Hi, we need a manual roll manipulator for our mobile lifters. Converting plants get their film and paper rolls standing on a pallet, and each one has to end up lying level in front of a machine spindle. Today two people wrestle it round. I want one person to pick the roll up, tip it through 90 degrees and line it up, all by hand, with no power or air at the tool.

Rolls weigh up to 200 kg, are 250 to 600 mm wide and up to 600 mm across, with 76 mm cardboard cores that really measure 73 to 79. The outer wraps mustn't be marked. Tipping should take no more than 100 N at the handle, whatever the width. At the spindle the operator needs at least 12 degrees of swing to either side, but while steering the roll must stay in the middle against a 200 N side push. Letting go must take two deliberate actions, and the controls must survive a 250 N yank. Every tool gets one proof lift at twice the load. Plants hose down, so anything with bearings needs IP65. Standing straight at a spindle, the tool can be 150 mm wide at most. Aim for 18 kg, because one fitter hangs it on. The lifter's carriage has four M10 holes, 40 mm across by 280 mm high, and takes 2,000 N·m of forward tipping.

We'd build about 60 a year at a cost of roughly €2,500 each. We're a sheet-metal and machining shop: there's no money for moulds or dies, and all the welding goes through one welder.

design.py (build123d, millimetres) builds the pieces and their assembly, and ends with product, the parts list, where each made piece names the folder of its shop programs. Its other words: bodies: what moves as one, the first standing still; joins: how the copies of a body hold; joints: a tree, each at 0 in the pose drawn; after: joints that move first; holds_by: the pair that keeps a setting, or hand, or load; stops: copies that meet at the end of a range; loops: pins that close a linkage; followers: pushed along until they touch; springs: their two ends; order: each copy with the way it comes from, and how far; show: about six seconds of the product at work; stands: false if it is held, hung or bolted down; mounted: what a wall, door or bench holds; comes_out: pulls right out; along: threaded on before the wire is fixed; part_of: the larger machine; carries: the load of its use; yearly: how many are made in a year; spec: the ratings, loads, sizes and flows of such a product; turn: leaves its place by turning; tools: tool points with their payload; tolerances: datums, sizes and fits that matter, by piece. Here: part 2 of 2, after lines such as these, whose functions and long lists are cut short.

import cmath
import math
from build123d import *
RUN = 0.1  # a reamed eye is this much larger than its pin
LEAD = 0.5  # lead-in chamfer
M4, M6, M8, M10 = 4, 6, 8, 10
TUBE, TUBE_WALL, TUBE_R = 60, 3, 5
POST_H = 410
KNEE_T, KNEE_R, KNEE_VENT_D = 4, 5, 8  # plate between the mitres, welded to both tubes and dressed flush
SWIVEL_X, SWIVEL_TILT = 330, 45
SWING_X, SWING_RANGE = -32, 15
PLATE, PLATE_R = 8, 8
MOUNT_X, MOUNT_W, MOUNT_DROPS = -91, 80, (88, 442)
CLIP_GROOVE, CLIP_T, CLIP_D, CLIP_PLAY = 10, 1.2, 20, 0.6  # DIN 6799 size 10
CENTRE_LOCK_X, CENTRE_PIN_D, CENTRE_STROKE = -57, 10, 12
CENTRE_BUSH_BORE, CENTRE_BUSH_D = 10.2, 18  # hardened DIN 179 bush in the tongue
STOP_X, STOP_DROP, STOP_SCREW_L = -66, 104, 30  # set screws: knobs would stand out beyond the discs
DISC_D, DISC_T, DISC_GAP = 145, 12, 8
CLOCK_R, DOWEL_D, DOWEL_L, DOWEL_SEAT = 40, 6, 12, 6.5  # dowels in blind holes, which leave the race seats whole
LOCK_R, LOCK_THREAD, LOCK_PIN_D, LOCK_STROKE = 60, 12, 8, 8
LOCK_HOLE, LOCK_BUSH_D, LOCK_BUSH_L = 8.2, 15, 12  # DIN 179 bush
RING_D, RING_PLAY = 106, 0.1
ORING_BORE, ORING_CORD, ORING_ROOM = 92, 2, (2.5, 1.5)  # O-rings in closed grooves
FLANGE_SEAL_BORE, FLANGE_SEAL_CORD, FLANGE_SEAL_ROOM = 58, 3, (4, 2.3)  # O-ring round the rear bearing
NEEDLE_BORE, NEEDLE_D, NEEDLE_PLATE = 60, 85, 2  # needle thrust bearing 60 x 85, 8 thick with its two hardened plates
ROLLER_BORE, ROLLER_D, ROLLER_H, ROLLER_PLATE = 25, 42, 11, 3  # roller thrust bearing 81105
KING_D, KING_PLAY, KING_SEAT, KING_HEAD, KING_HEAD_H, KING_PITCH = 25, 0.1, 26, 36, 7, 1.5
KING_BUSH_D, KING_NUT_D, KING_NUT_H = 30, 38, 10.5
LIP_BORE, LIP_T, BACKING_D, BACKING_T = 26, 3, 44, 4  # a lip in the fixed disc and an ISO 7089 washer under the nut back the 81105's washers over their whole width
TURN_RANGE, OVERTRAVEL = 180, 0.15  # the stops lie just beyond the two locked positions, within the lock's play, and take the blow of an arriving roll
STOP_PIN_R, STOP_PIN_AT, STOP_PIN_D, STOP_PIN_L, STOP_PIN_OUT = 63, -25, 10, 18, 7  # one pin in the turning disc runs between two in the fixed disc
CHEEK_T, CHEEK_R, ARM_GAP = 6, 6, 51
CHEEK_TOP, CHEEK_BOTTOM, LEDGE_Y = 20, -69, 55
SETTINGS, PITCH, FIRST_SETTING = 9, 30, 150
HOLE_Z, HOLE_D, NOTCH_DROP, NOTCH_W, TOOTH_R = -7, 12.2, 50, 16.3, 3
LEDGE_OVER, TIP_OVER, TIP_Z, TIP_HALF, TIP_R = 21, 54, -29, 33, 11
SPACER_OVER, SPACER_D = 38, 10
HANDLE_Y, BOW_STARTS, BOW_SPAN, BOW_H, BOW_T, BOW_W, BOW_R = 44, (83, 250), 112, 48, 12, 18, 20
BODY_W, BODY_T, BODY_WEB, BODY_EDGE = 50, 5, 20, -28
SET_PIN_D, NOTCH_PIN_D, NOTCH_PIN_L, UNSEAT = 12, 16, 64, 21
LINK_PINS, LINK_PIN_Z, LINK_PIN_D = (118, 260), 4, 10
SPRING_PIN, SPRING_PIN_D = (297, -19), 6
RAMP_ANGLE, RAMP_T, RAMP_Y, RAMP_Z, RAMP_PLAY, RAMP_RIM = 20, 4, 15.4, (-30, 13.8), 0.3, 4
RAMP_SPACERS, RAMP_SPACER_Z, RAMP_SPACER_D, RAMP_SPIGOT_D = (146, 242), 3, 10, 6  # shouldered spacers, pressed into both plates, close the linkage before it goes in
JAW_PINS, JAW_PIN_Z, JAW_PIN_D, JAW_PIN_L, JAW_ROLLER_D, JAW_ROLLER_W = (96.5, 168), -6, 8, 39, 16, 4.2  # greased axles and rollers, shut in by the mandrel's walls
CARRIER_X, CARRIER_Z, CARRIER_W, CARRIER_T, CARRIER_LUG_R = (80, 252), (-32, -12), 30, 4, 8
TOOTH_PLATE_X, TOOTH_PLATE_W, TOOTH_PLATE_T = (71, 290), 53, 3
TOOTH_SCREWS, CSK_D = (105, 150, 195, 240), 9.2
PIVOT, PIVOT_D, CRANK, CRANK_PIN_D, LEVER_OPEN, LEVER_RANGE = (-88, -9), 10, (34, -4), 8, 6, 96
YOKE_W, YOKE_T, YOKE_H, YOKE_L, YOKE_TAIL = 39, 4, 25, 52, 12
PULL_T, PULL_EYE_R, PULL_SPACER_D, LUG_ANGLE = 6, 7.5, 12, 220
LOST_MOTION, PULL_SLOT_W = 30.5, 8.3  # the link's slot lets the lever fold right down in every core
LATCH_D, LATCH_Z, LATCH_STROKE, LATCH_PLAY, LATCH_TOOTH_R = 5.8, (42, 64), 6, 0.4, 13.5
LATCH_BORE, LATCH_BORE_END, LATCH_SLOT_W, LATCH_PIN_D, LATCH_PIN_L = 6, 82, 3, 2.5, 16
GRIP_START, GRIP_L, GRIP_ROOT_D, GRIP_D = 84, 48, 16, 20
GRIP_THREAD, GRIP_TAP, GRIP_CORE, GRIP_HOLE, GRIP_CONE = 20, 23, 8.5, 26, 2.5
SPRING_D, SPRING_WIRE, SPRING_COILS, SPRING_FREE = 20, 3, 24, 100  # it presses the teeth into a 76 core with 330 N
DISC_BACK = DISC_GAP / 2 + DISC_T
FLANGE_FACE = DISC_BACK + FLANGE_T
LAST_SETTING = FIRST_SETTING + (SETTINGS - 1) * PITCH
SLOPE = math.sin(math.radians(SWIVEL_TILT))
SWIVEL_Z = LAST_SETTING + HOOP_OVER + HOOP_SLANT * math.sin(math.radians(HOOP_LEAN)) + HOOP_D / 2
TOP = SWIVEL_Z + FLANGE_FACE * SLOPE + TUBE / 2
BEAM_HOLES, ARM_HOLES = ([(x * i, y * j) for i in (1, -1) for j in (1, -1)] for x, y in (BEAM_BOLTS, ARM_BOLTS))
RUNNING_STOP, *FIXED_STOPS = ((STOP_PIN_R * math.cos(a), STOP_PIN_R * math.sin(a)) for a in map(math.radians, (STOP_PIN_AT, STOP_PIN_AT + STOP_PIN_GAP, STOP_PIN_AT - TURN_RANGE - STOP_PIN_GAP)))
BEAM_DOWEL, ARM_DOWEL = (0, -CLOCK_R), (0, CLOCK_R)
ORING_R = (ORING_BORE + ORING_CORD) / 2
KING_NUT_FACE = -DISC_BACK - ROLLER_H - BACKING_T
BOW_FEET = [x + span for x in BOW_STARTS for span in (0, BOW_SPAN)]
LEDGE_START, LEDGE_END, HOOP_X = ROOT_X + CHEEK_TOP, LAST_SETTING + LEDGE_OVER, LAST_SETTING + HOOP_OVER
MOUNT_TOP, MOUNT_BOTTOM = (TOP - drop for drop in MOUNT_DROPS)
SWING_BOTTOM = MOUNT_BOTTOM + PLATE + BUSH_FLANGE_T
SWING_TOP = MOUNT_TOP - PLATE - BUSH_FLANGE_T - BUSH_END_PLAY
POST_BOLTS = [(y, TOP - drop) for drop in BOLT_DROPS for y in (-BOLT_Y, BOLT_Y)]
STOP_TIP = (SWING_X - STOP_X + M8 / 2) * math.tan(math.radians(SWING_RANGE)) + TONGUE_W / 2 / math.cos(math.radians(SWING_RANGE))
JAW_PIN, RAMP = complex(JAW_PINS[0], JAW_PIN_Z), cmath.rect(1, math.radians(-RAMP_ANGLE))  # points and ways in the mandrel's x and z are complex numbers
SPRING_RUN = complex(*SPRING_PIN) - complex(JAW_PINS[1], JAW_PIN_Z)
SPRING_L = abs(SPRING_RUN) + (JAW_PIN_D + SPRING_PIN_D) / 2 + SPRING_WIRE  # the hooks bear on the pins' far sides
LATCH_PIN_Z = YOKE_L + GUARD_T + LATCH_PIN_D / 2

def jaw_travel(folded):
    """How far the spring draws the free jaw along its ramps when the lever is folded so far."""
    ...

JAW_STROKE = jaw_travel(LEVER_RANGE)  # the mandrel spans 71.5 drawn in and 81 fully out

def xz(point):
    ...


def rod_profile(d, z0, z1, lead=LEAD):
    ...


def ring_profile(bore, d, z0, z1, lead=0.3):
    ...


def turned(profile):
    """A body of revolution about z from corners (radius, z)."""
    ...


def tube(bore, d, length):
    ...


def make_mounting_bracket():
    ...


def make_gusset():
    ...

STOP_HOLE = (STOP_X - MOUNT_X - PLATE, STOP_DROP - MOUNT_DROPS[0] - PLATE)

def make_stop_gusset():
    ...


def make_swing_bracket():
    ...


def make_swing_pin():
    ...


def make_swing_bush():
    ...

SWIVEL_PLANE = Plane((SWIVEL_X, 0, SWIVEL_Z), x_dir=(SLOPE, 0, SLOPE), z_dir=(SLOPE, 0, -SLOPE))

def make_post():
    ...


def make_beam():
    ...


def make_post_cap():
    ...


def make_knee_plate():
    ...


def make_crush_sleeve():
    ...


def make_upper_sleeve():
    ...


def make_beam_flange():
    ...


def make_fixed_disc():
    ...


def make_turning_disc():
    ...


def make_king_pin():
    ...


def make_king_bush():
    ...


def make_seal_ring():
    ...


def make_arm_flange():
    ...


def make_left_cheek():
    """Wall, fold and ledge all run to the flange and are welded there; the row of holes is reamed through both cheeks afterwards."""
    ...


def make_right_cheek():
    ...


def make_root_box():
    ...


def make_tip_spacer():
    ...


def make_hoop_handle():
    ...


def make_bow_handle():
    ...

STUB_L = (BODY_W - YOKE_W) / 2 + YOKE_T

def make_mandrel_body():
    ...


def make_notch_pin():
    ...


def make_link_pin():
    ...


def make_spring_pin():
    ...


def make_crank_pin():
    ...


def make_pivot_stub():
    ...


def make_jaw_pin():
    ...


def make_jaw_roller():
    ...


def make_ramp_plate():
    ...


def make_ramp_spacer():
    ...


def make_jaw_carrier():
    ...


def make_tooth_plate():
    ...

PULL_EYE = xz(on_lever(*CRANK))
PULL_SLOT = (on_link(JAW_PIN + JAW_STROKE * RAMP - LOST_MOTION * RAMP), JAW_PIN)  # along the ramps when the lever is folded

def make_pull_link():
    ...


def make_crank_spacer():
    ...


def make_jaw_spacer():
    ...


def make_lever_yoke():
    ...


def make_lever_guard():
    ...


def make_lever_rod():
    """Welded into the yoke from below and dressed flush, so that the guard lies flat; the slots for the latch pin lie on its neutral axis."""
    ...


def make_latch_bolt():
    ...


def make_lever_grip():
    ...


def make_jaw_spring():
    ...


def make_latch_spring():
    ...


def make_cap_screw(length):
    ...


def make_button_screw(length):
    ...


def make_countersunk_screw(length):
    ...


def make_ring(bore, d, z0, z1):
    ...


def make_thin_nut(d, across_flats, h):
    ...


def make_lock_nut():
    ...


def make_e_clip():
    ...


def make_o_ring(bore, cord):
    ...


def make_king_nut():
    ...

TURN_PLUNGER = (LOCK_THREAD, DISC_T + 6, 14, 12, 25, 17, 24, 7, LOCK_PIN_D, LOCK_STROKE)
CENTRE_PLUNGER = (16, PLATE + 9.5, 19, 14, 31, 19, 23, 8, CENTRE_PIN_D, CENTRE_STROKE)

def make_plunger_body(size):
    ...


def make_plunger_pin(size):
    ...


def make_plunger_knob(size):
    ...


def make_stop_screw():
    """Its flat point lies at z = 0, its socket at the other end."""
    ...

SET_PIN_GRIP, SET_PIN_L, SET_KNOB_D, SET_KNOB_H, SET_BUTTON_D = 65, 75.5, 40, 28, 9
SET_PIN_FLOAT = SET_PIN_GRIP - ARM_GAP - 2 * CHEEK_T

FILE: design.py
def make_lock_pin():
    r = SET_PIN_D / 2 - 0.03
    return turned([(0, -SET_PIN_L), (r - 1, -SET_PIN_L), (r, 1 - SET_PIN_L), (r, 0), (9, 0), (9, 4), (r, 4), (r, 14), (r + 2, 14), (r + 2, 18), (0, 18)])


def make_lock_pin_knob():
    r, h = SET_PIN_D / 2 - 0.03, SET_KNOB_H
    return turned([(r, 4), (10, 4), (10, 14, 6), (SET_KNOB_D / 2, h - 8, 2), (SET_KNOB_D / 2, h - 2, 3), (13.5, h), (13, h - 1), (SET_BUTTON_D / 2, h - 1), (SET_BUTTON_D / 2, 20),
                   (r + 2, 20), (r + 2, 14), (r, 14)])


def make_lock_pin_button():
    return turned([(0, 18), (SET_PIN_D / 2, 18), (SET_PIN_D / 2, 20), (SET_BUTTON_D / 2, 20), (SET_BUTTON_D / 2, SET_KNOB_H + 2, 1.5), (0, SET_KNOB_H + 2)])


# ---------------------------------------------------------------- places

SWIVEL = Location(SWIVEL_PLANE)
TURNED = SWIVEL * Rot(0, 0, TURN_RANGE)
ARM = Location(Plane((SWIVEL_X, 0, SWIVEL_Z), x_dir=(0, 0, -1), z_dir=(-1, 0, 0)))
MANDREL = Pos(SWIVEL_X - HOLE_Z, 0, SWIVEL_Z - LAST_SETTING)
LEVER = MANDREL * Pos(PIVOT[0], 0, PIVOT[1]) * Rot(0, -90 - LEVER_OPEN, 0)
TO_PLUS_X, TO_PLUS_Y, TO_MINUS_Y, FLIP = Rot(0, 90, 0), Rot(-90, 0, 0), Rot(90, 0, 0), Rot(180, 0, 0)
TURN_LOCK = SWIVEL * Pos(LOCK_R, 0, -DISC_BACK) * FLIP
CENTRE_LOCK = Pos(CENTRE_LOCK_X, 0, MOUNT_TOP + 8)
SET_LOCK = MANDREL * Pos(0, ARM_GAP / 2 + CHEEK_T + SET_PIN_FLOAT, 0) * TO_PLUS_Y
STOPS = [Pos(STOP_X, side * STOP_TIP, TOP - STOP_DROP) * way for side, way in ((-1, TO_MINUS_Y), (1, TO_PLUS_Y))]
SPRING = MANDREL * Pos(JAW_PINS[1], 0, JAW_PIN_Z) * Rot(0, 90 - math.degrees(cmath.phase(SPRING_RUN)), 0) * Pos(0, 0, -(JAW_PIN_D + SPRING_WIRE) / 2)


def across(x, z, y=0.0, way=TO_PLUS_Y):
    """A place on the mandrel whose z runs across it."""
    return MANDREL * Pos(x, y, z) * way


def point(place, *at):
    return list((place * Pos(*at)).position)


def copies(name, count):
    return [f"{name}-{k + 1}" for k in range(count)]


if __name__ == "__main__":
    gusset, stop_gusset, swing_bush, e_clip, sleeve = make_gusset(), make_stop_gusset(), make_swing_bush(), make_e_clip(), make_crush_sleeve()
    stop_screw, stop_nut = make_stop_screw(), make_thin_nut(M8, 13, 4)
    post_screw, flange_screw, bow_screw, tooth_screw = make_cap_screw(80), make_cap_screw(20), make_button_screw(16), make_countersunk_screw(8)
    dowel, o_ring, lock_bush = turned(rod_profile(DOWEL_D, 0, DOWEL_L, 0.6)), make_o_ring(ORING_BORE, ORING_CORD), turned(ring_profile(LOCK_HOLE, LOCK_BUSH_D, 0, LOCK_BUSH_L, LEAD))
    post_nut, stop_pin = make_lock_nut(), turned(rod_profile(STOP_PIN_D, 0, STOP_PIN_L, 1))
    bow, link_pin, jaw_pin, stub, upper_sleeve = make_bow_handle(), make_link_pin(), make_jaw_pin(), make_pivot_stub(), make_upper_sleeve()
    ramp, ramp_spacer, roller, crank_spacer, jaw_spacer = make_ramp_plate(), make_ramp_spacer(), make_jaw_roller(), make_crank_spacer(), make_jaw_spacer()
    sides = ((-1, TO_MINUS_Y), (1, TO_PLUS_Y))
    assembly = Compound(children=[
        Location() * make_mounting_bracket(),  # Mounting bracket-1
        *[Pos(MOUNT_X + PLATE, y, MOUNT_BOTTOM + PLATE) * TO_MINUS_Y * gusset for y in (PLATE - MOUNT_W / 2, MOUNT_W / 2)],  # Gusset
        *[Pos(MOUNT_X + PLATE, y, MOUNT_TOP - PLATE) * TO_PLUS_Y * stop_gusset for y in (-MOUNT_W / 2, MOUNT_W / 2 - PLATE)],  # Stop gusset
        Pos(SWING_X, 0, (MOUNT_TOP + MOUNT_BOTTOM) / 2) * make_swing_pin(),  # Swing pin-1
        *[Pos(SWING_X, 0, z) * Rot(0, 0, 180) * e_clip for z in (MOUNT_TOP + CLIP_PLAY, MOUNT_BOTTOM - CLIP_PLAY - CLIP_T)],  # Swing pin clip
        *[place * stop_screw for place in STOPS],  # Stop screw
        *[place * Pos(0, 0, MOUNT_W / 2 - STOP_TIP) * stop_nut for place in STOPS],  # Stop screw nut
        Pos(CENTRE_LOCK_X, 0, MOUNT_TOP) * make_thin_nut(16, 24, 8),  # Centre lock nut-1
        CENTRE_LOCK * make_plunger_body(CENTRE_PLUNGER),  # Centre lock body-1
        CENTRE_LOCK * make_plunger_pin(CENTRE_PLUNGER),  # Centre lock pin-1
        CENTRE_LOCK * make_plunger_knob(CENTRE_PLUNGER),  # Centre lock knob-1
        Location() * make_swing_bracket(),  # Swing bracket-1
        *[place * swing_bush for place in (Pos(SWING_X, 0, SWING_TOP) * FLIP, Pos(SWING_X, 0, SWING_BOTTOM))],  # Swing bush
        Pos(CENTRE_LOCK_X, 0, SWING_TOP + LEAD) * FLIP * turned(ring_profile(CENTRE_BUSH_BORE, CENTRE_BUSH_D, 0, LOCK_BUSH_L, LEAD)),  # Centre lock bush-1
        Location() * make_post(),  # Post-1
        Location() * make_beam(),  # Beam-1
        Pos(TUBE / 2, 0, TOP - TUBE / 2) * Rot(0, 45, 0) * Pos(KNEE_T / 2, 0, -KNEE_T / 2) * make_knee_plate(),  # Knee plate-1
        Pos(TUBE / 2, 0, TOP - POST_H) * make_post_cap(),  # Post cap-1
        *[Pos(TUBE / 2, y, z) * TO_PLUS_X * upper_sleeve for y, z in POST_BOLTS[:2]],  # Upper sleeve
        *[Pos(TUBE / 2, y, z) * TO_PLUS_X * sleeve for y, z in POST_BOLTS[2:]],  # Crush sleeve
        *[Pos(TUBE, y, z) * TO_PLUS_X * post_screw for y, z in POST_BOLTS],  # Post screw
        *[Pos(-PLATE, y, z) * TO_PLUS_X * FLIP * Rot(0, 0, 90) * post_nut for y, z in POST_BOLTS],  # Post nut
        SWIVEL * Pos(0, 0, -FLANGE_FACE) * make_beam_flange(),  # Beam flange-1
        SWIVEL * make_fixed_disc(),  # Fixed disc-1
        *[SWIVEL * Pos(x, y, -FLANGE_FACE) * FLIP * flange_screw for x, y in BEAM_HOLES],  # Flange screw
        *[TURNED * Pos(x, y, FLANGE_FACE) * flange_screw for x, y in ARM_HOLES],  # Flange screw
        SWIVEL * Pos(*BEAM_DOWEL, -DISC_BACK - DOWEL_L / 2) * dowel,  # Dowel-1
        TURNED * Pos(*ARM_DOWEL, DISC_BACK - DOWEL_L / 2) * dowel,  # Dowel-2
        *[SWIVEL * Pos(x, y, STOP_PIN_OUT - DISC_GAP / 2) * FLIP * stop_pin for x, y in FIXED_STOPS],  # Stop pin
        TURNED * Pos(*RUNNING_STOP, DISC_GAP / 2 - STOP_PIN_OUT) * stop_pin,  # Stop pin-3
        SWIVEL * Pos(0, 0, LIP_T - DISC_BACK) * make_king_bush(),  # King pin bush-1
        SWIVEL * make_ring(NEEDLE_BORE, NEEDLE_D, -DISC_GAP / 2, DISC_GAP / 2 - NEEDLE_PLATE),  # Needle bearing-1
        SWIVEL * make_ring(NEEDLE_BORE, NEEDLE_D, DISC_GAP / 2 - NEEDLE_PLATE, DISC_GAP / 2),  # Needle bearing race-1
        SWIVEL * make_ring(ROLLER_BORE + 1, ROLLER_D, ROLLER_PLATE - DISC_BACK - ROLLER_H, -DISC_BACK),  # Roller bearing-1
        SWIVEL * make_ring(ROLLER_BORE, ROLLER_D, -DISC_BACK - ROLLER_H, ROLLER_PLATE - DISC_BACK - ROLLER_H),  # Roller bearing race-1
        SWIVEL * make_seal_ring(),  # Seal ring-1
        *[SWIVEL * Pos(0, 0, side * (DISC_GAP - RING_PLAY - ORING_ROOM[1]) / 2) * o_ring for side in (-1, 1)],  # O-ring
        SWIVEL * Pos(0, 0, FLANGE_SEAL_ROOM[1] / 2 - DISC_BACK) * make_o_ring(FLANGE_SEAL_BORE, FLANGE_SEAL_CORD),  # Flange seal-1
        TURN_LOCK * make_plunger_body(TURN_PLUNGER),  # Turn lock body-1
        TURN_LOCK * make_plunger_pin(TURN_PLUNGER),  # Turn lock pin-1
        TURN_LOCK * make_plunger_knob(TURN_PLUNGER),  # Turn lock knob-1
        TURNED * make_turning_disc(),  # Turning disc-1
        TURNED * make_king_pin(),  # King pin-1
        TURNED * Pos(0, 0, KING_NUT_FACE) * make_ring(KING_D, BACKING_D, 0, BACKING_T),  # Backing ring-1
        TURNED * Pos(0, 0, KING_NUT_FACE) * FLIP * make_king_nut(),  # King pin nut-1
        *[TURNED * Pos(x, 0, DISC_GAP / 2) * lock_bush for x in (-LOCK_R, LOCK_R)],  # Lock bush
        TURNED * Pos(0, 0, DISC_BACK) * make_arm_flange(),  # Arm flange-1
        ARM * make_left_cheek(),  # Left cheek-1
        ARM * make_right_cheek(),  # Right cheek-1
        ARM * make_root_box(),  # Root box-1
        ARM * Pos(LAST_SETTING + SPACER_OVER, 0, TIP_Z) * TO_PLUS_Y * make_tip_spacer(),  # Tip spacer-1
        ARM * Pos(HOOP_X, 0, CHEEK_TOP) * make_hoop_handle(),  # Hoop handle-1
        *[ARM * Pos(x, y, CHEEK_TOP) * bow for y in (HANDLE_Y, -HANDLE_Y) for x in BOW_STARTS],  # Bow handle
        *[ARM * Pos(x, y, CHEEK_TOP - CHEEK_T) * FLIP * bow_screw for y in (HANDLE_Y, -HANDLE_Y) for x in BOW_FEET],  # Handle screw
        MANDREL * make_mandrel_body(),  # Mandrel body-1
        across(NOTCH_DROP, 0) * make_notch_pin(),  # Notch pin-1
        *[across(x, LINK_PIN_Z) * link_pin for x in LINK_PINS],  # Link pin
        across(*SPRING_PIN) * make_spring_pin(),  # Spring pin-1
        *[across(*PIVOT, side * (BODY_W - STUB_L) / 2) * stub for side in (-1, 1)],  # Pivot stub
        *[across(0, 0, y, TO_MINUS_Y) * ramp for y in (-RAMP_Y, RAMP_Y + RAMP_T)],  # Ramp plate
        *[across(x, RAMP_SPACER_Z) * ramp_spacer for x in RAMP_SPACERS],  # Ramp spacer
        *[across(x, JAW_PIN_Z) * jaw_pin for x in JAW_PINS],  # Jaw pin
        *[across(x, JAW_PIN_Z, side * (RAMP_Y - RUN), way) * roller for x in JAW_PINS for side, way in sides],  # Jaw roller
        across(*PULL_EYE) * make_crank_pin(),  # Crank pin-1
        MANDREL * make_jaw_carrier(),  # Jaw carrier-1
        MANDREL * Pos(0, 0, CARRIER_Z[0] - TOOTH_PLATE_T) * make_tooth_plate(),  # Tooth plate-1
        *[MANDREL * Pos(x, 0, CARRIER_Z[0] - TOOTH_PLATE_T + 0.12) * FLIP * tooth_screw for x in TOOTH_SCREWS],  # Tooth plate screw
        across(0, 0, PULL_T / 2, TO_MINUS_Y) * make_pull_link(),  # Pull link-1
        *[across(*PULL_EYE, side * (PULL_T / 2 + RUN), way) * crank_spacer for side, way in sides],  # Crank spacer
        *[across(*xz(JAW_PIN), side * (PULL_T / 2 + RUN), way) * jaw_spacer for side, way in sides],  # Jaw spacer
        LEVER * make_lever_yoke(),  # Lever yoke-1
        LEVER * Pos(0, 0, YOKE_L) * make_lever_guard(),  # Lever guard-1
        LEVER * make_lever_rod(),  # Lever rod-1
        LEVER * Pos(0, 0, GRIP_START) * make_lever_grip(),  # Lever grip-1
        LEVER * make_latch_bolt(),  # Latch bolt-1
        LEVER * Pos(0, 0, LATCH_PIN_Z) * TO_PLUS_Y * tube(LATCH_PIN_D - 1, LATCH_PIN_D, LATCH_PIN_L),  # Latch pin-1
        LEVER * Pos(0, 0, LATCH_Z[1]) * make_latch_spring(),  # Latch spring-1
        SPRING * make_jaw_spring(),  # Jaw spring-1
        SET_LOCK * make_lock_pin(),  # Lock pin-1
        SET_LOCK * make_lock_pin_knob(),  # Lock pin knob-1
        SET_LOCK * make_lock_pin_button(),  # Lock pin button-1
    ])


# ---------------------------------------------------------------- product

STEEL, BEARING_STEEL, BRIGHT = "stainless steel 304", "bearing steel 100Cr6", "stainless steel"


def made(name, material=STEEL, finish=BRIGHT, **more):
    return {name: {"folder": name.lower().replace(" ", "_"), "material": material, "finish": finish, **more}}


def bought(name, what, finish=BRIGHT, **more):
    return {name: {"bought": what, "finish": finish, **more}}


def thread(male, d, pitch, start, end):
    return {"male": male, "d": d, "pitch": pitch, "from": list(start), "to": list(end)}


def put(names, way=None, travel=None, **more):
    step = {"put": [names] if isinstance(names, str) else names, **more}
    return {**step, "from": list(way), "travel": travel} if way else step


def placed(face, back, spots):
    """Holes of a swivel disc, from its bearing face and its bore."""
    middle = (face + back) / 2
    return {"datums": [[ORING_R, 0, face], [0, 0, middle]], "features": [{"at": [x, y, middle], "position": 0.05} for x, y in spots]}


def plunger(name, what, size, grams):
    return {**bought(f"{name} body", what, material=STEEL, grams=grams, threads=[thread(True, size[0], 1.5, (0, 0, 0), (0, 0, -size[1]))]),
            **bought(f"{name} pin", what, material="stainless steel 420", grams=20), **bought(f"{name} knob", what, "#2e2e30 plastic", material="PA6", grams=8)}


X, Y, Z, BACK, NEAR, DOWN = (1, 0, 0), (0, 1, 0), (0, 0, 1), (-1, 0, 0), (0, -1, 0), (0, 0, -1)
AHEAD, BEHIND = (SLOPE, 0, -SLOPE), (-SLOPE, 0, SLOPE)
UP_LEVER = list((LEVER * Pos(0, 0, 1)).position - LEVER.position)
DOWN_LEVER = [-v for v in UP_LEVER]
NEEDLE, ROLLER = "needle roller thrust bearing AX 6 60 85 with race plate CP 2 60 85", "cylindrical roller thrust bearing 81105, 25 x 42 x 11"
BALL_LOCK = "ball lock pin 12 x 65 with push button, stainless, self-locking"
ROLL_CENTRE = point(MANDREL, LAST_SETTING + HOLE_Z, 0, 0)  # where the turning axis crosses the mandrel
RATED_KG = 200
ORDER_AS = {**dict.fromkeys(("Post", "Beam", "Left cheek", "Right cheek", "Root box", "Tip spacer", "Mandrel body"), "lean duplex 1.4162, yield 480"), "Lever rod": "duplex 1.4462, yield 450"}
TURN_LOCK_PARTS = ["Turn lock body-1", "Turn lock pin-1", "Turn lock knob-1"]
CENTRE_LOCK_PARTS = ["Centre lock body-1", "Centre lock pin-1", "Centre lock knob-1"]
LOCK_PIN_PARTS = ["Lock pin-1", "Lock pin knob-1", "Lock pin button-1"]
SLEEVES, CHEEKS = copies("Upper sleeve", 2) + copies("Crush sleeve", 2), ["Left cheek-1", "Right cheek-1"]
PULL_OUT, SLOT_WAY = SET_PIN_L, (PULL_SLOT[0] - PULL_SLOT[1]) / LOST_MOTION
SETTING_RANGE = LAST_SETTING - FIRST_SETTING
UNSEAT_ANGLE = 0.5
BITE = 62  # the lever's angle when the teeth meet a 76 core

product = {
    "name": "Manual roll handling attachment",
    "yearly": 60,
    "pieces": {
        **made("Mounting bracket", threads=[thread(False, 16, 1.5, (CENTRE_LOCK_X, 0, MOUNT_TOP), (CENTRE_LOCK_X, 0, MOUNT_TOP - PLATE))]),
        **made("Gusset"), **made("Stop gusset", threads=[thread(False, M8, 1.25, (*STOP_HOLE, 0), (*STOP_HOLE, PLATE))]), **made("Swing bracket"), **made("Swing pin", "stainless steel 420"),
        **made("Swing bush", "phosphor bronze", "phosphor bronze"),
        **made("Post"), **made("Beam"), **made("Knee plate"), **made("Post cap"), **made("Upper sleeve"), **made("Crush sleeve"), **made("Beam flange"),
        **made("Fixed disc"), **made("Turning disc"), **made("King pin"),
        **made("King pin bush", "phosphor bronze", "phosphor bronze"), **made("Seal ring", "acetal (POM)", "black plastic"),
        **made("Arm flange"), **made("Left cheek"), **made("Right cheek"), **made("Root box"), **made("Tip spacer"), **made("Hoop handle"),
        **made("Bow handle", "aluminium 6063-T6", "aluminium"),
        **made("Mandrel body"), **made("Jaw carrier"), **made("Pull link", "stainless steel 420"), **made("Tooth plate", "stainless steel 420"),
        **made("Ramp plate", "stainless steel 420"), **made("Ramp spacer"), **made("Jaw roller", "stainless steel 420"),
        **made("Notch pin", "stainless steel 420"), **made("Link pin", "stainless steel 420"), **made("Jaw pin", "stainless steel 420"),
        **made("Spring pin", "stainless steel 420"), **made("Pivot stub", "stainless steel 420"), **made("Crank pin", "stainless steel 420"),
        **made("Crank spacer", "acetal (POM)", "black plastic"), **made("Jaw spacer", "acetal (POM)", "black plastic"),
        **made("Lever yoke"), **made("Lever guard"), **made("Jaw spring"), **made("Latch bolt", "stainless steel 420"), **made("Latch spring"),
        **made("Lever rod", threads=[thread(True, M10, 1.5, (0, 0, GRIP_START + GRIP_THREAD), (0, 0, GRIP_START))]),
        **made("Lever grip", "acetal (POM)", "black plastic", threads=[thread(False, M10, 1.5, (0, 0, 0), (0, 0, GRIP_THREAD))]),
        # Screws are A2-70 unless named; those without a lock nut go in with thread locker. The flange screws are tightened to 29 N m.
        **bought("Post screw", "ISO4762 M8x80", material=STEEL), **bought("Post nut", "ISO7040 M8", material=STEEL), **bought("Flange screw", "ISO4762 M8x20 A4-80", material="stainless steel 316"),
        **bought("Handle screw", "ISO7380 M6x16", material=STEEL), **bought("Tooth plate screw", "ISO10642 M4x8", material=STEEL),
        **bought("Dowel", "ISO2338 6x12", material=STEEL), **bought("Stop pin", "ISO2338 10x18", material=STEEL), **bought("Swing pin clip", "DIN6799 10", material=STEEL),

        **bought("Stop screw nut", "ISO4035 M8", material=STEEL), **bought("Centre lock nut", "ISO4035 M16x1.5", material=STEEL),
        **bought("O-ring", "ORING 92x2", "black rubber", material="rubber NBR"), **bought("Flange seal", "ORING 58x3", "black rubber", material="rubber NBR"),
        **bought("Stop screw", "hexagon socket set screw M8 x 30, flat point, stainless", material=STEEL, grams=9, threads=[thread(True, M8, 1.25, (0, 0, STOP_SCREW_L), (0, 0, 0))]),
        **plunger("Centre lock", "spring-loaded index plunger M16 x 1.5, hardened pin 10, stainless", CENTRE_PLUNGER, 45),
        **plunger("Turn lock", "spring-loaded index plunger M12 x 1.5, hardened pin 8, stainless", TURN_PLUNGER, 20),
        **bought("Lock bush", "hardened stainless drill bush DIN 179 A 8.2 x 15 x 12", material="stainless steel 420", grams=11),
        **bought("Centre lock bush", "hardened stainless drill bush DIN 179 A 10.2 x 18 x 12", material="stainless steel 420", grams=16),
        # The spring pin is 2.8 across before it is driven in.
        **bought("Latch pin", "slotted spring pin ISO 8752 2.5 x 16, stainless", material="stainless spring steel 301", grams=0.4),
        **bought("Needle bearing", NEEDLE, "steel", material=BEARING_STEEL, grams=105), **bought("Needle bearing race", NEEDLE, "steel", material=BEARING_STEEL, grams=44),
        **bought("Roller bearing", ROLLER, "steel", material=BEARING_STEEL, grams=33), **bought("Roller bearing race", ROLLER, "steel", material=BEARING_STEEL, grams=20),
        **bought("Backing ring", "ISO7089 M24", material=STEEL),
        **bought("King pin nut", "self-locking slotted nut GUK M25 x 1.5", material=STEEL, grams=42, threads=[thread(False, KING_D, KING_PITCH, (0, 0, 0), (0, 0, KING_NUT_H))]),
        **bought("Lock pin", BALL_LOCK, material="stainless steel 420", grams=80), **bought("Lock pin knob", BALL_LOCK, "#3a3a3c plastic", material="PA6", grams=18),
        **bought("Lock pin button", BALL_LOCK, "#b0282c plastic", material="PA6", grams=1),
    },
    "bodies": {
        "mount": ["Mounting bracket-1"],
        "centre lock": CENTRE_LOCK_PARTS[1:],
        "frame": ["Swing bracket-1", *copies("Swing bush", 2), "Centre lock bush-1", "Post-1", "Beam-1", "Post cap-1", *SLEEVES, *copies("Post screw", 4), *copies("Post nut", 4),
                  "Knee plate-1", "Beam flange-1", "Fixed disc-1", "Flange seal-1", *copies("Stop pin", 2),
                  *copies("Flange screw", 4), "Dowel-1", "King pin bush-1", "Needle bearing-1", "Roller bearing-1", "Seal ring-1", *copies("O-ring", 2), "Turn lock body-1"],
        "turn lock": TURN_LOCK_PARTS[1:],
        "arm": ["Turning disc-1", "King pin-1", "Backing ring-1", "King pin nut-1", "Needle bearing race-1", "Roller bearing race-1", *copies("Lock bush", 2), "Dowel-2", "Stop pin-3",
                *copies("Flange screw", 8)[4:], "Arm flange-1", *CHEEKS, "Root box-1", "Tip spacer-1", "Hoop handle-1", *copies("Bow handle", 4), *copies("Handle screw", 8)],
        "mandrel": ["Mandrel body-1", "Notch pin-1", *copies("Link pin", 2), "Spring pin-1", *copies("Pivot stub", 2), *copies("Ramp plate", 2), *copies("Ramp spacer", 2), "Jaw spring-1"],
        "lock pin": LOCK_PIN_PARTS,
        "lever": ["Lever yoke-1", "Lever rod-1", "Lever grip-1", "Crank pin-1", *copies("Crank spacer", 2), "Latch spring-1"],
        "guard": ["Lever guard-1"],
        "latch bolt": ["Latch bolt-1", "Latch pin-1"],
        "pull link": ["Pull link-1"],
        "jaw": ["Jaw carrier-1", "Tooth plate-1", *copies("Tooth plate screw", 4), *copies("Jaw pin", 2), *copies("Jaw roller", 4), *copies("Jaw spacer", 2)],
    },
    "joins": [
        # All welds are TIG; those on duplex and lean duplex take filler 2209.
        *[[g, "Mounting bracket-1", "weld"] for g in copies("Gusset", 2) + copies("Stop gusset", 2)],
        *[[p, "Post-1", "weld"] for p in ["Knee plate-1", "Post cap-1", *SLEEVES]], ["Beam-1", "Knee plate-1", "weld"], ["Beam flange-1", "Beam-1", "weld"],
        *[[p, cheek, "weld"] for p in ("Arm flange-1", "Root box-1", "Tip spacer-1", "Hoop handle-1") for cheek in CHEEKS], ["Root box-1", "Arm flange-1", "weld"],
        ["Lever rod-1", "Lever yoke-1", "weld"],
        *[[b, "Swing bracket-1", "press"] for b in [*copies("Swing bush", 2), "Centre lock bush-1"]],
        *[[p, "Fixed disc-1", "press"] for p in ["King pin bush-1", "Dowel-1", *copies("Stop pin", 2)]],
        *[[p, "Turning disc-1", "press"] for p in ["King pin-1", "Dowel-2", "Stop pin-3", *copies("Lock bush", 2)]],
        *[[p, "Mandrel body-1", "press"] for p in ["Notch pin-1", "Spring pin-1", *copies("Link pin", 2), *copies("Pivot stub", 2)]],
        *[[spacer, plate, "press"] for spacer in copies("Ramp spacer", 2) for plate in copies("Ramp plate", 2)],
        ["Crank pin-1", "Lever yoke-1", "press"], ["Latch pin-1", "Latch bolt-1", "press"],
    ],
    # Every axis is moved by hand: the tool has no drives, cables or boards.
    "joints": [
        {"name": "centre lock", "type": "slide", "on": "mount", "moves": "centre lock", "at": point(CENTRE_LOCK, 0, 0, 0), "axis": Z, "range": [0, CENTRE_STROKE], "holds_by": CENTRE_LOCK_PARTS[:2]},
        {"name": "swing", "type": "hinge", "on": "mount", "moves": "frame", "at": [SWING_X, 0, SWING_BOTTOM], "axis": Z, "range": [-SWING_RANGE, SWING_RANGE], "after": {"centre lock": CENTRE_STROKE},
         "holds_by": ["Centre lock pin-1", "Centre lock bush-1"]},
        {"name": "turn lock", "type": "slide", "on": "frame", "moves": "turn lock", "at": point(TURN_LOCK, 0, 0, 0), "axis": BEHIND, "range": [0, LOCK_STROKE], "holds_by": TURN_LOCK_PARTS[:2]},
        {"name": "swivel", "type": "hinge", "on": "frame", "moves": "arm", "at": point(SWIVEL, 0, 0, 0), "axis": AHEAD, "range": [-OVERTRAVEL, TURN_RANGE + OVERTRAVEL], "after": {"turn lock": LOCK_STROKE},
         "holds_by": ["Turn lock pin-1", "Lock bush-1"]},
        # With the lock pin out, the hand holds the mandrel, draws it straight out of its notch, moves it along the arm and seats it in another.
        {"name": "setting", "type": "turn-slide", "on": "arm", "moves": "mandrel", "at": point(MANDREL, NOTCH_DROP, 0, UNSEAT / math.radians(UNSEAT_ANGLE)), "axis": Z, "about": NEAR,
         "range": {"slide": [0, SETTING_RANGE], "turn": [0, UNSEAT_ANGLE]}, "after": {"lock pin": PULL_OUT, "setting.turn": UNSEAT_ANGLE}, "holds_by": ["Lock pin-1", "Left cheek-1"]},
        {"name": "lock pin", "type": "slide", "on": "mandrel", "moves": "lock pin", "at": point(MANDREL, 0, 0, 0), "axis": Y, "range": [-SET_PIN_FLOAT, PULL_OUT], "comes_out": True},
        {"name": "grip", "type": "hinge", "on": "mandrel", "moves": "lever", "at": point(LEVER, 0, 0, 0), "axis": Y, "range": [0, LEVER_RANGE], "after": {"setting.turn": 0, "latch": LATCH_STROKE, "jaw.slide": 0},
         "holds_by": ["Latch bolt-1", "Pull link-1"]},
        {"name": "latch", "type": "slide", "on": "lever", "moves": "guard", "at": point(LEVER, 0, 0, YOKE_L), "axis": UP_LEVER, "range": [0, LATCH_STROKE]},
        {"name": "latch bolt", "type": "slide", "on": "lever", "moves": "latch bolt", "at": point(LEVER, 0, 0, LATCH_PIN_Z), "axis": UP_LEVER, "range": [0, LATCH_STROKE]},
        {"name": "pull link", "type": "hinge", "on": "lever", "moves": "pull link", "at": point(across(*PULL_EYE), 0, 0, 0), "axis": Y},
        # The spring keeps the jaw's axle at the end of the link's slot until the teeth meet the core; the rest of the lever's stroke is lost in the slot.
        {"name": "jaw", "type": "turn-slide", "on": "pull link", "moves": "jaw", "at": point(across(*xz(JAW_PIN)), 0, 0, 0), "axis": [SLOT_WAY.real, 0, SLOT_WAY.imag], "about": Y,
         "range": {"slide": [0, LOST_MOTION]}, "after": {"grip": LEVER_RANGE}},
    ],
    "loops": [{"between": ["mandrel", "jaw"], "type": "slot", "at": point(across(x, JAW_PIN_Z), 0, 0, 0), "axis": Y, "along": [RAMP.real, 0, RAMP.imag]} for x in JAW_PINS],
    "followers": [{"joint": "latch bolt", "between": ["Latch pin-1", "Lever guard-1"], "toward": -1}],
    "stops": [
        {"joint": "swing", "at": SWING_RANGE, "between": ["Swing bracket-1", "Stop screw-1"]}, {"joint": "swing", "at": -SWING_RANGE, "between": ["Swing bracket-1", "Stop screw-2"]},
        {"joint": "swivel", "at": TURN_RANGE + OVERTRAVEL, "between": ["Stop pin-3", "Stop pin-1"]}, {"joint": "swivel", "at": -OVERTRAVEL, "between": ["Stop pin-3", "Stop pin-2"]},
        {"joint": "grip", "at": 0, "between": ["Lever yoke-1", "Pull link-1"]}, {"joint": "grip", "at": LEVER_RANGE, "between": ["Pull link-1", "Notch pin-1"]},
        {"joint": "latch", "at": 0, "between": ["Lever guard-1", "Lever yoke-1"]}, {"joint": "latch bolt", "at": LATCH_STROKE, "between": ["Latch pin-1", "Lever rod-1"]},
    ],
    "springs": [{"copy": "Jaw spring-1", "from": ["jaw", point(SPRING, 0, 0, 0)], "to": ["mandrel", point(SPRING, 0, 0, SPRING_L)]},
                {"copy": "Latch spring-1", "from": ["latch bolt", point(LEVER, 0, 0, LATCH_Z[1])], "to": ["lever", point(LEVER, 0, 0, LATCH_BORE_END)]}],
    "order": [
        put("Mounting bracket-1"),
        put(["Gusset-1", "Stop gusset-1"], NEAR, 20), put(["Gusset-2", "Stop gusset-2"], Y, 20),
        {"group": "swing bracket", "steps": [put("Swing bracket-1"), put(["Swing bush-1", "Centre lock bush-1"], Z, 15), put("Swing bush-2", DOWN, 15)]},
        put("@swing bracket", X, 80), put("Swing pin-1", Z, 370), put(copies("Swing pin clip", 2), X, 25),
        put("Centre lock nut-1", Z, 10), put(CENTRE_LOCK_PARTS, Z, 45),
        put("Stop screw nut-1", NEAR, 10), put("Stop screw-1", NEAR, 35), put("Stop screw nut-2", Y, 10), put("Stop screw-2", Y, 35),
        {"group": "frame", "steps": [put("Post-1"), put(SLEEVES, X, 70), put("Post cap-1", DOWN, 10), put("Knee plate-1", Z, 70), put("Beam-1", X, 70), put("Beam flange-1", AHEAD, 20)]},
        put("@frame", X, 30), put(copies("Post screw", 4), X, 90),
        *[put(nut, path=[[-13, 0, 0], [0, math.copysign(TUBE, y), 0]]) for nut, (y, _) in zip(copies("Post nut", 4), POST_BOLTS)],
        {"group": "swivel", "steps": [
            put("Fixed disc-1"), put("King pin bush-1", AHEAD, 25), put("Dowel-1", BEHIND, 20), put(copies("Stop pin", 2), AHEAD, 20), put("Flange seal-1", BEHIND, 10),
            put(["Needle bearing-1", "Needle bearing race-1"], AHEAD, 20), put("O-ring-1", AHEAD, 20), put("Seal ring-1", AHEAD, 20), put("O-ring-2", AHEAD, 20),
            {"group": "turning disc", "steps": [put("Turning disc-1"), put("King pin-1", AHEAD, 60), put("Dowel-2", AHEAD, 20), put("Stop pin-3", BEHIND, 20), put(copies("Lock bush", 2), BEHIND, 15)]},
            put("@turning disc", AHEAD, 60), put(["Roller bearing-1", "Roller bearing race-1"], BEHIND, 35), put("Backing ring-1", BEHIND, 20), put("King pin nut-1", BEHIND, 20)]},
        put("@swivel", AHEAD, 40), put(copies("Flange screw", 4), BEHIND, 25), put(TURN_LOCK_PARTS, BEHIND, 30),
        {"group": "mandrel", "steps": [
            put("Mandrel body-1"),
            {"group": "linkage", "steps": [
                put("Jaw carrier-1"), put(["Pull link-1", "Jaw spring-1"], Z, 40), put(copies("Jaw spacer", 2), Z, 20),
                {"group": "ramps", "steps": [put("Ramp plate-1"), put(copies("Ramp spacer", 2), Y, 10), put("Ramp plate-2", Y, 10)]},
                put("@ramps", Z, 45), put(copies("Jaw pin", 2), NEAR, 45), put(["Jaw roller-1", "Jaw roller-3"], NEAR, 10), put(["Jaw roller-2", "Jaw roller-4"], Y, 10),
                {"group": "lever", "steps": [
                    put("Lever yoke-1"), put("Lever rod-1", UP_LEVER, 15), put("Latch spring-1", DOWN_LEVER, 100), put("Latch bolt-1", DOWN_LEVER, 80)]},
                put("@lever", UP_LEVER, 70), put(copies("Crank spacer", 2), Z, 25), put("Crank pin-1", NEAR, 45)]},
            put("@linkage", DOWN, 70), put([*copies("Link pin", 2), "Pivot stub-1", "Spring pin-1", "Notch pin-1"], NEAR, 65), put("Pivot stub-2", Y, 15),
            put("Tooth plate-1", DOWN, 10), put(copies("Tooth plate screw", 4), DOWN, 15)]},
        {"group": "arm", "steps": [
            put("Arm flange-1"), put("Root box-1", AHEAD, 20),
            {"group": "cheeks", "steps": [put("Left cheek-1"), put("Tip spacer-1", Y, 15), put("Right cheek-1", Y, 15), put("Hoop handle-1", BACK, 20)]},
            put("@cheeks", AHEAD, 120), put(copies("Bow handle", 4), BACK, 20), put(copies("Handle screw", 8), X, 20),
            put("@mandrel", path=[[UNSEAT, 0, 0], [0, 0, PITCH], [270, 0, 0]]), put(LOCK_PIN_PARTS, Y, PULL_OUT),
            put("Lever guard-1", path=[[64 * v for v in UP_LEVER], [0, 0, 80]]), put("Latch pin-1", path=[[0, -LATCH_PIN_L, 0], [-20, 0, 60]]), put("Lever grip-1", UP_LEVER, 32)]},
        put("@arm", AHEAD, 20), put(copies("Flange screw", 8)[4:], AHEAD, 25),
    ],
    "show": [
        {"move": {"turn lock": LOCK_STROKE}, "seconds": 0.2}, {"move": {"swivel": TURN_RANGE}, "seconds": 1.2}, {"move": {"turn lock": 0, "lock pin": PULL_OUT}, "seconds": 0.4},
        {"move": {"setting.turn": UNSEAT_ANGLE}, "seconds": 0.2}, {"move": {"setting.slide": 5 * PITCH}, "seconds": 0.7}, {"move": {"setting.turn": 0}, "seconds": 0.2}, {"move": {"lock pin": 0}, "seconds": 0.3},
        {"move": {"latch": LATCH_STROKE}, "seconds": 0.2}, {"move": {"grip": BITE, "jaw.slide": 0, "setting.turn": 0}, "seconds": 0.4},
        {"move": {"grip": LEVER_RANGE, "jaw.slide": JAW_STROKE - jaw_travel(BITE)}, "seconds": 0.2}, {"move": {"latch": 0, "turn lock": LOCK_STROKE}, "seconds": 0.2},
        {"move": {"swivel": 0}, "seconds": 1.2}, {"move": {"turn lock": 0, "centre lock": CENTRE_STROKE}, "seconds": 0.2},
        {"move": {"swing": SWING_RANGE}, "seconds": 0.4}, {"move": {"swing": -SWING_RANGE}, "seconds": 0.7}, {"move": {"swing": 0}, "seconds": 0.4},
        {"move": {"centre lock": 0, "latch": LATCH_STROKE}, "seconds": 0.2}, {"move": {"grip": BITE, "jaw.slide": 0}, "seconds": 0.2},
        {"move": {"grip": 0, "jaw.slide": 0, "setting.turn": 0}, "seconds": 0.4}, {"move": {"latch": 0}, "seconds": 0.2},
    ],
    "tools": [{"on": "Mandrel body-1", "at": ROLL_CENTRE, "payload_kg": RATED_KG}],
    "carries": [{"on": ["Mandrel body-1"], "newtons": round(RATED_KG * 9.81)}],
    # Stop pins and lock are placed closely, so that the plunger enters its bush with the arm at the stop.
    "tolerances": {"Fixed disc": placed(-DISC_GAP / 2, -DISC_BACK, [(LOCK_R, 0), *FIXED_STOPS]), "Turning disc": placed(DISC_GAP / 2, DISC_BACK, [(LOCK_R, 0), (-LOCK_R, 0), RUNNING_STOP])},
    "stands": False,
    "mounted": ["Mounting bracket-1"],
    "part_of": "mobile lifter",
    "spec": {"grams": 18000, "size": [None, 150, None], "ip": 65,
             "loads": [{"on": "Mandrel body-1", "newtons": round(RATED_KG * 9.81), "way": DOWN, "at": ROLL_CENTRE},
                       {"on": "Mandrel body-1", "newtons": 200, "way": Y, "at": ROLL_CENTRE}, {"joint": "grip", "newtons": 250}]},
}
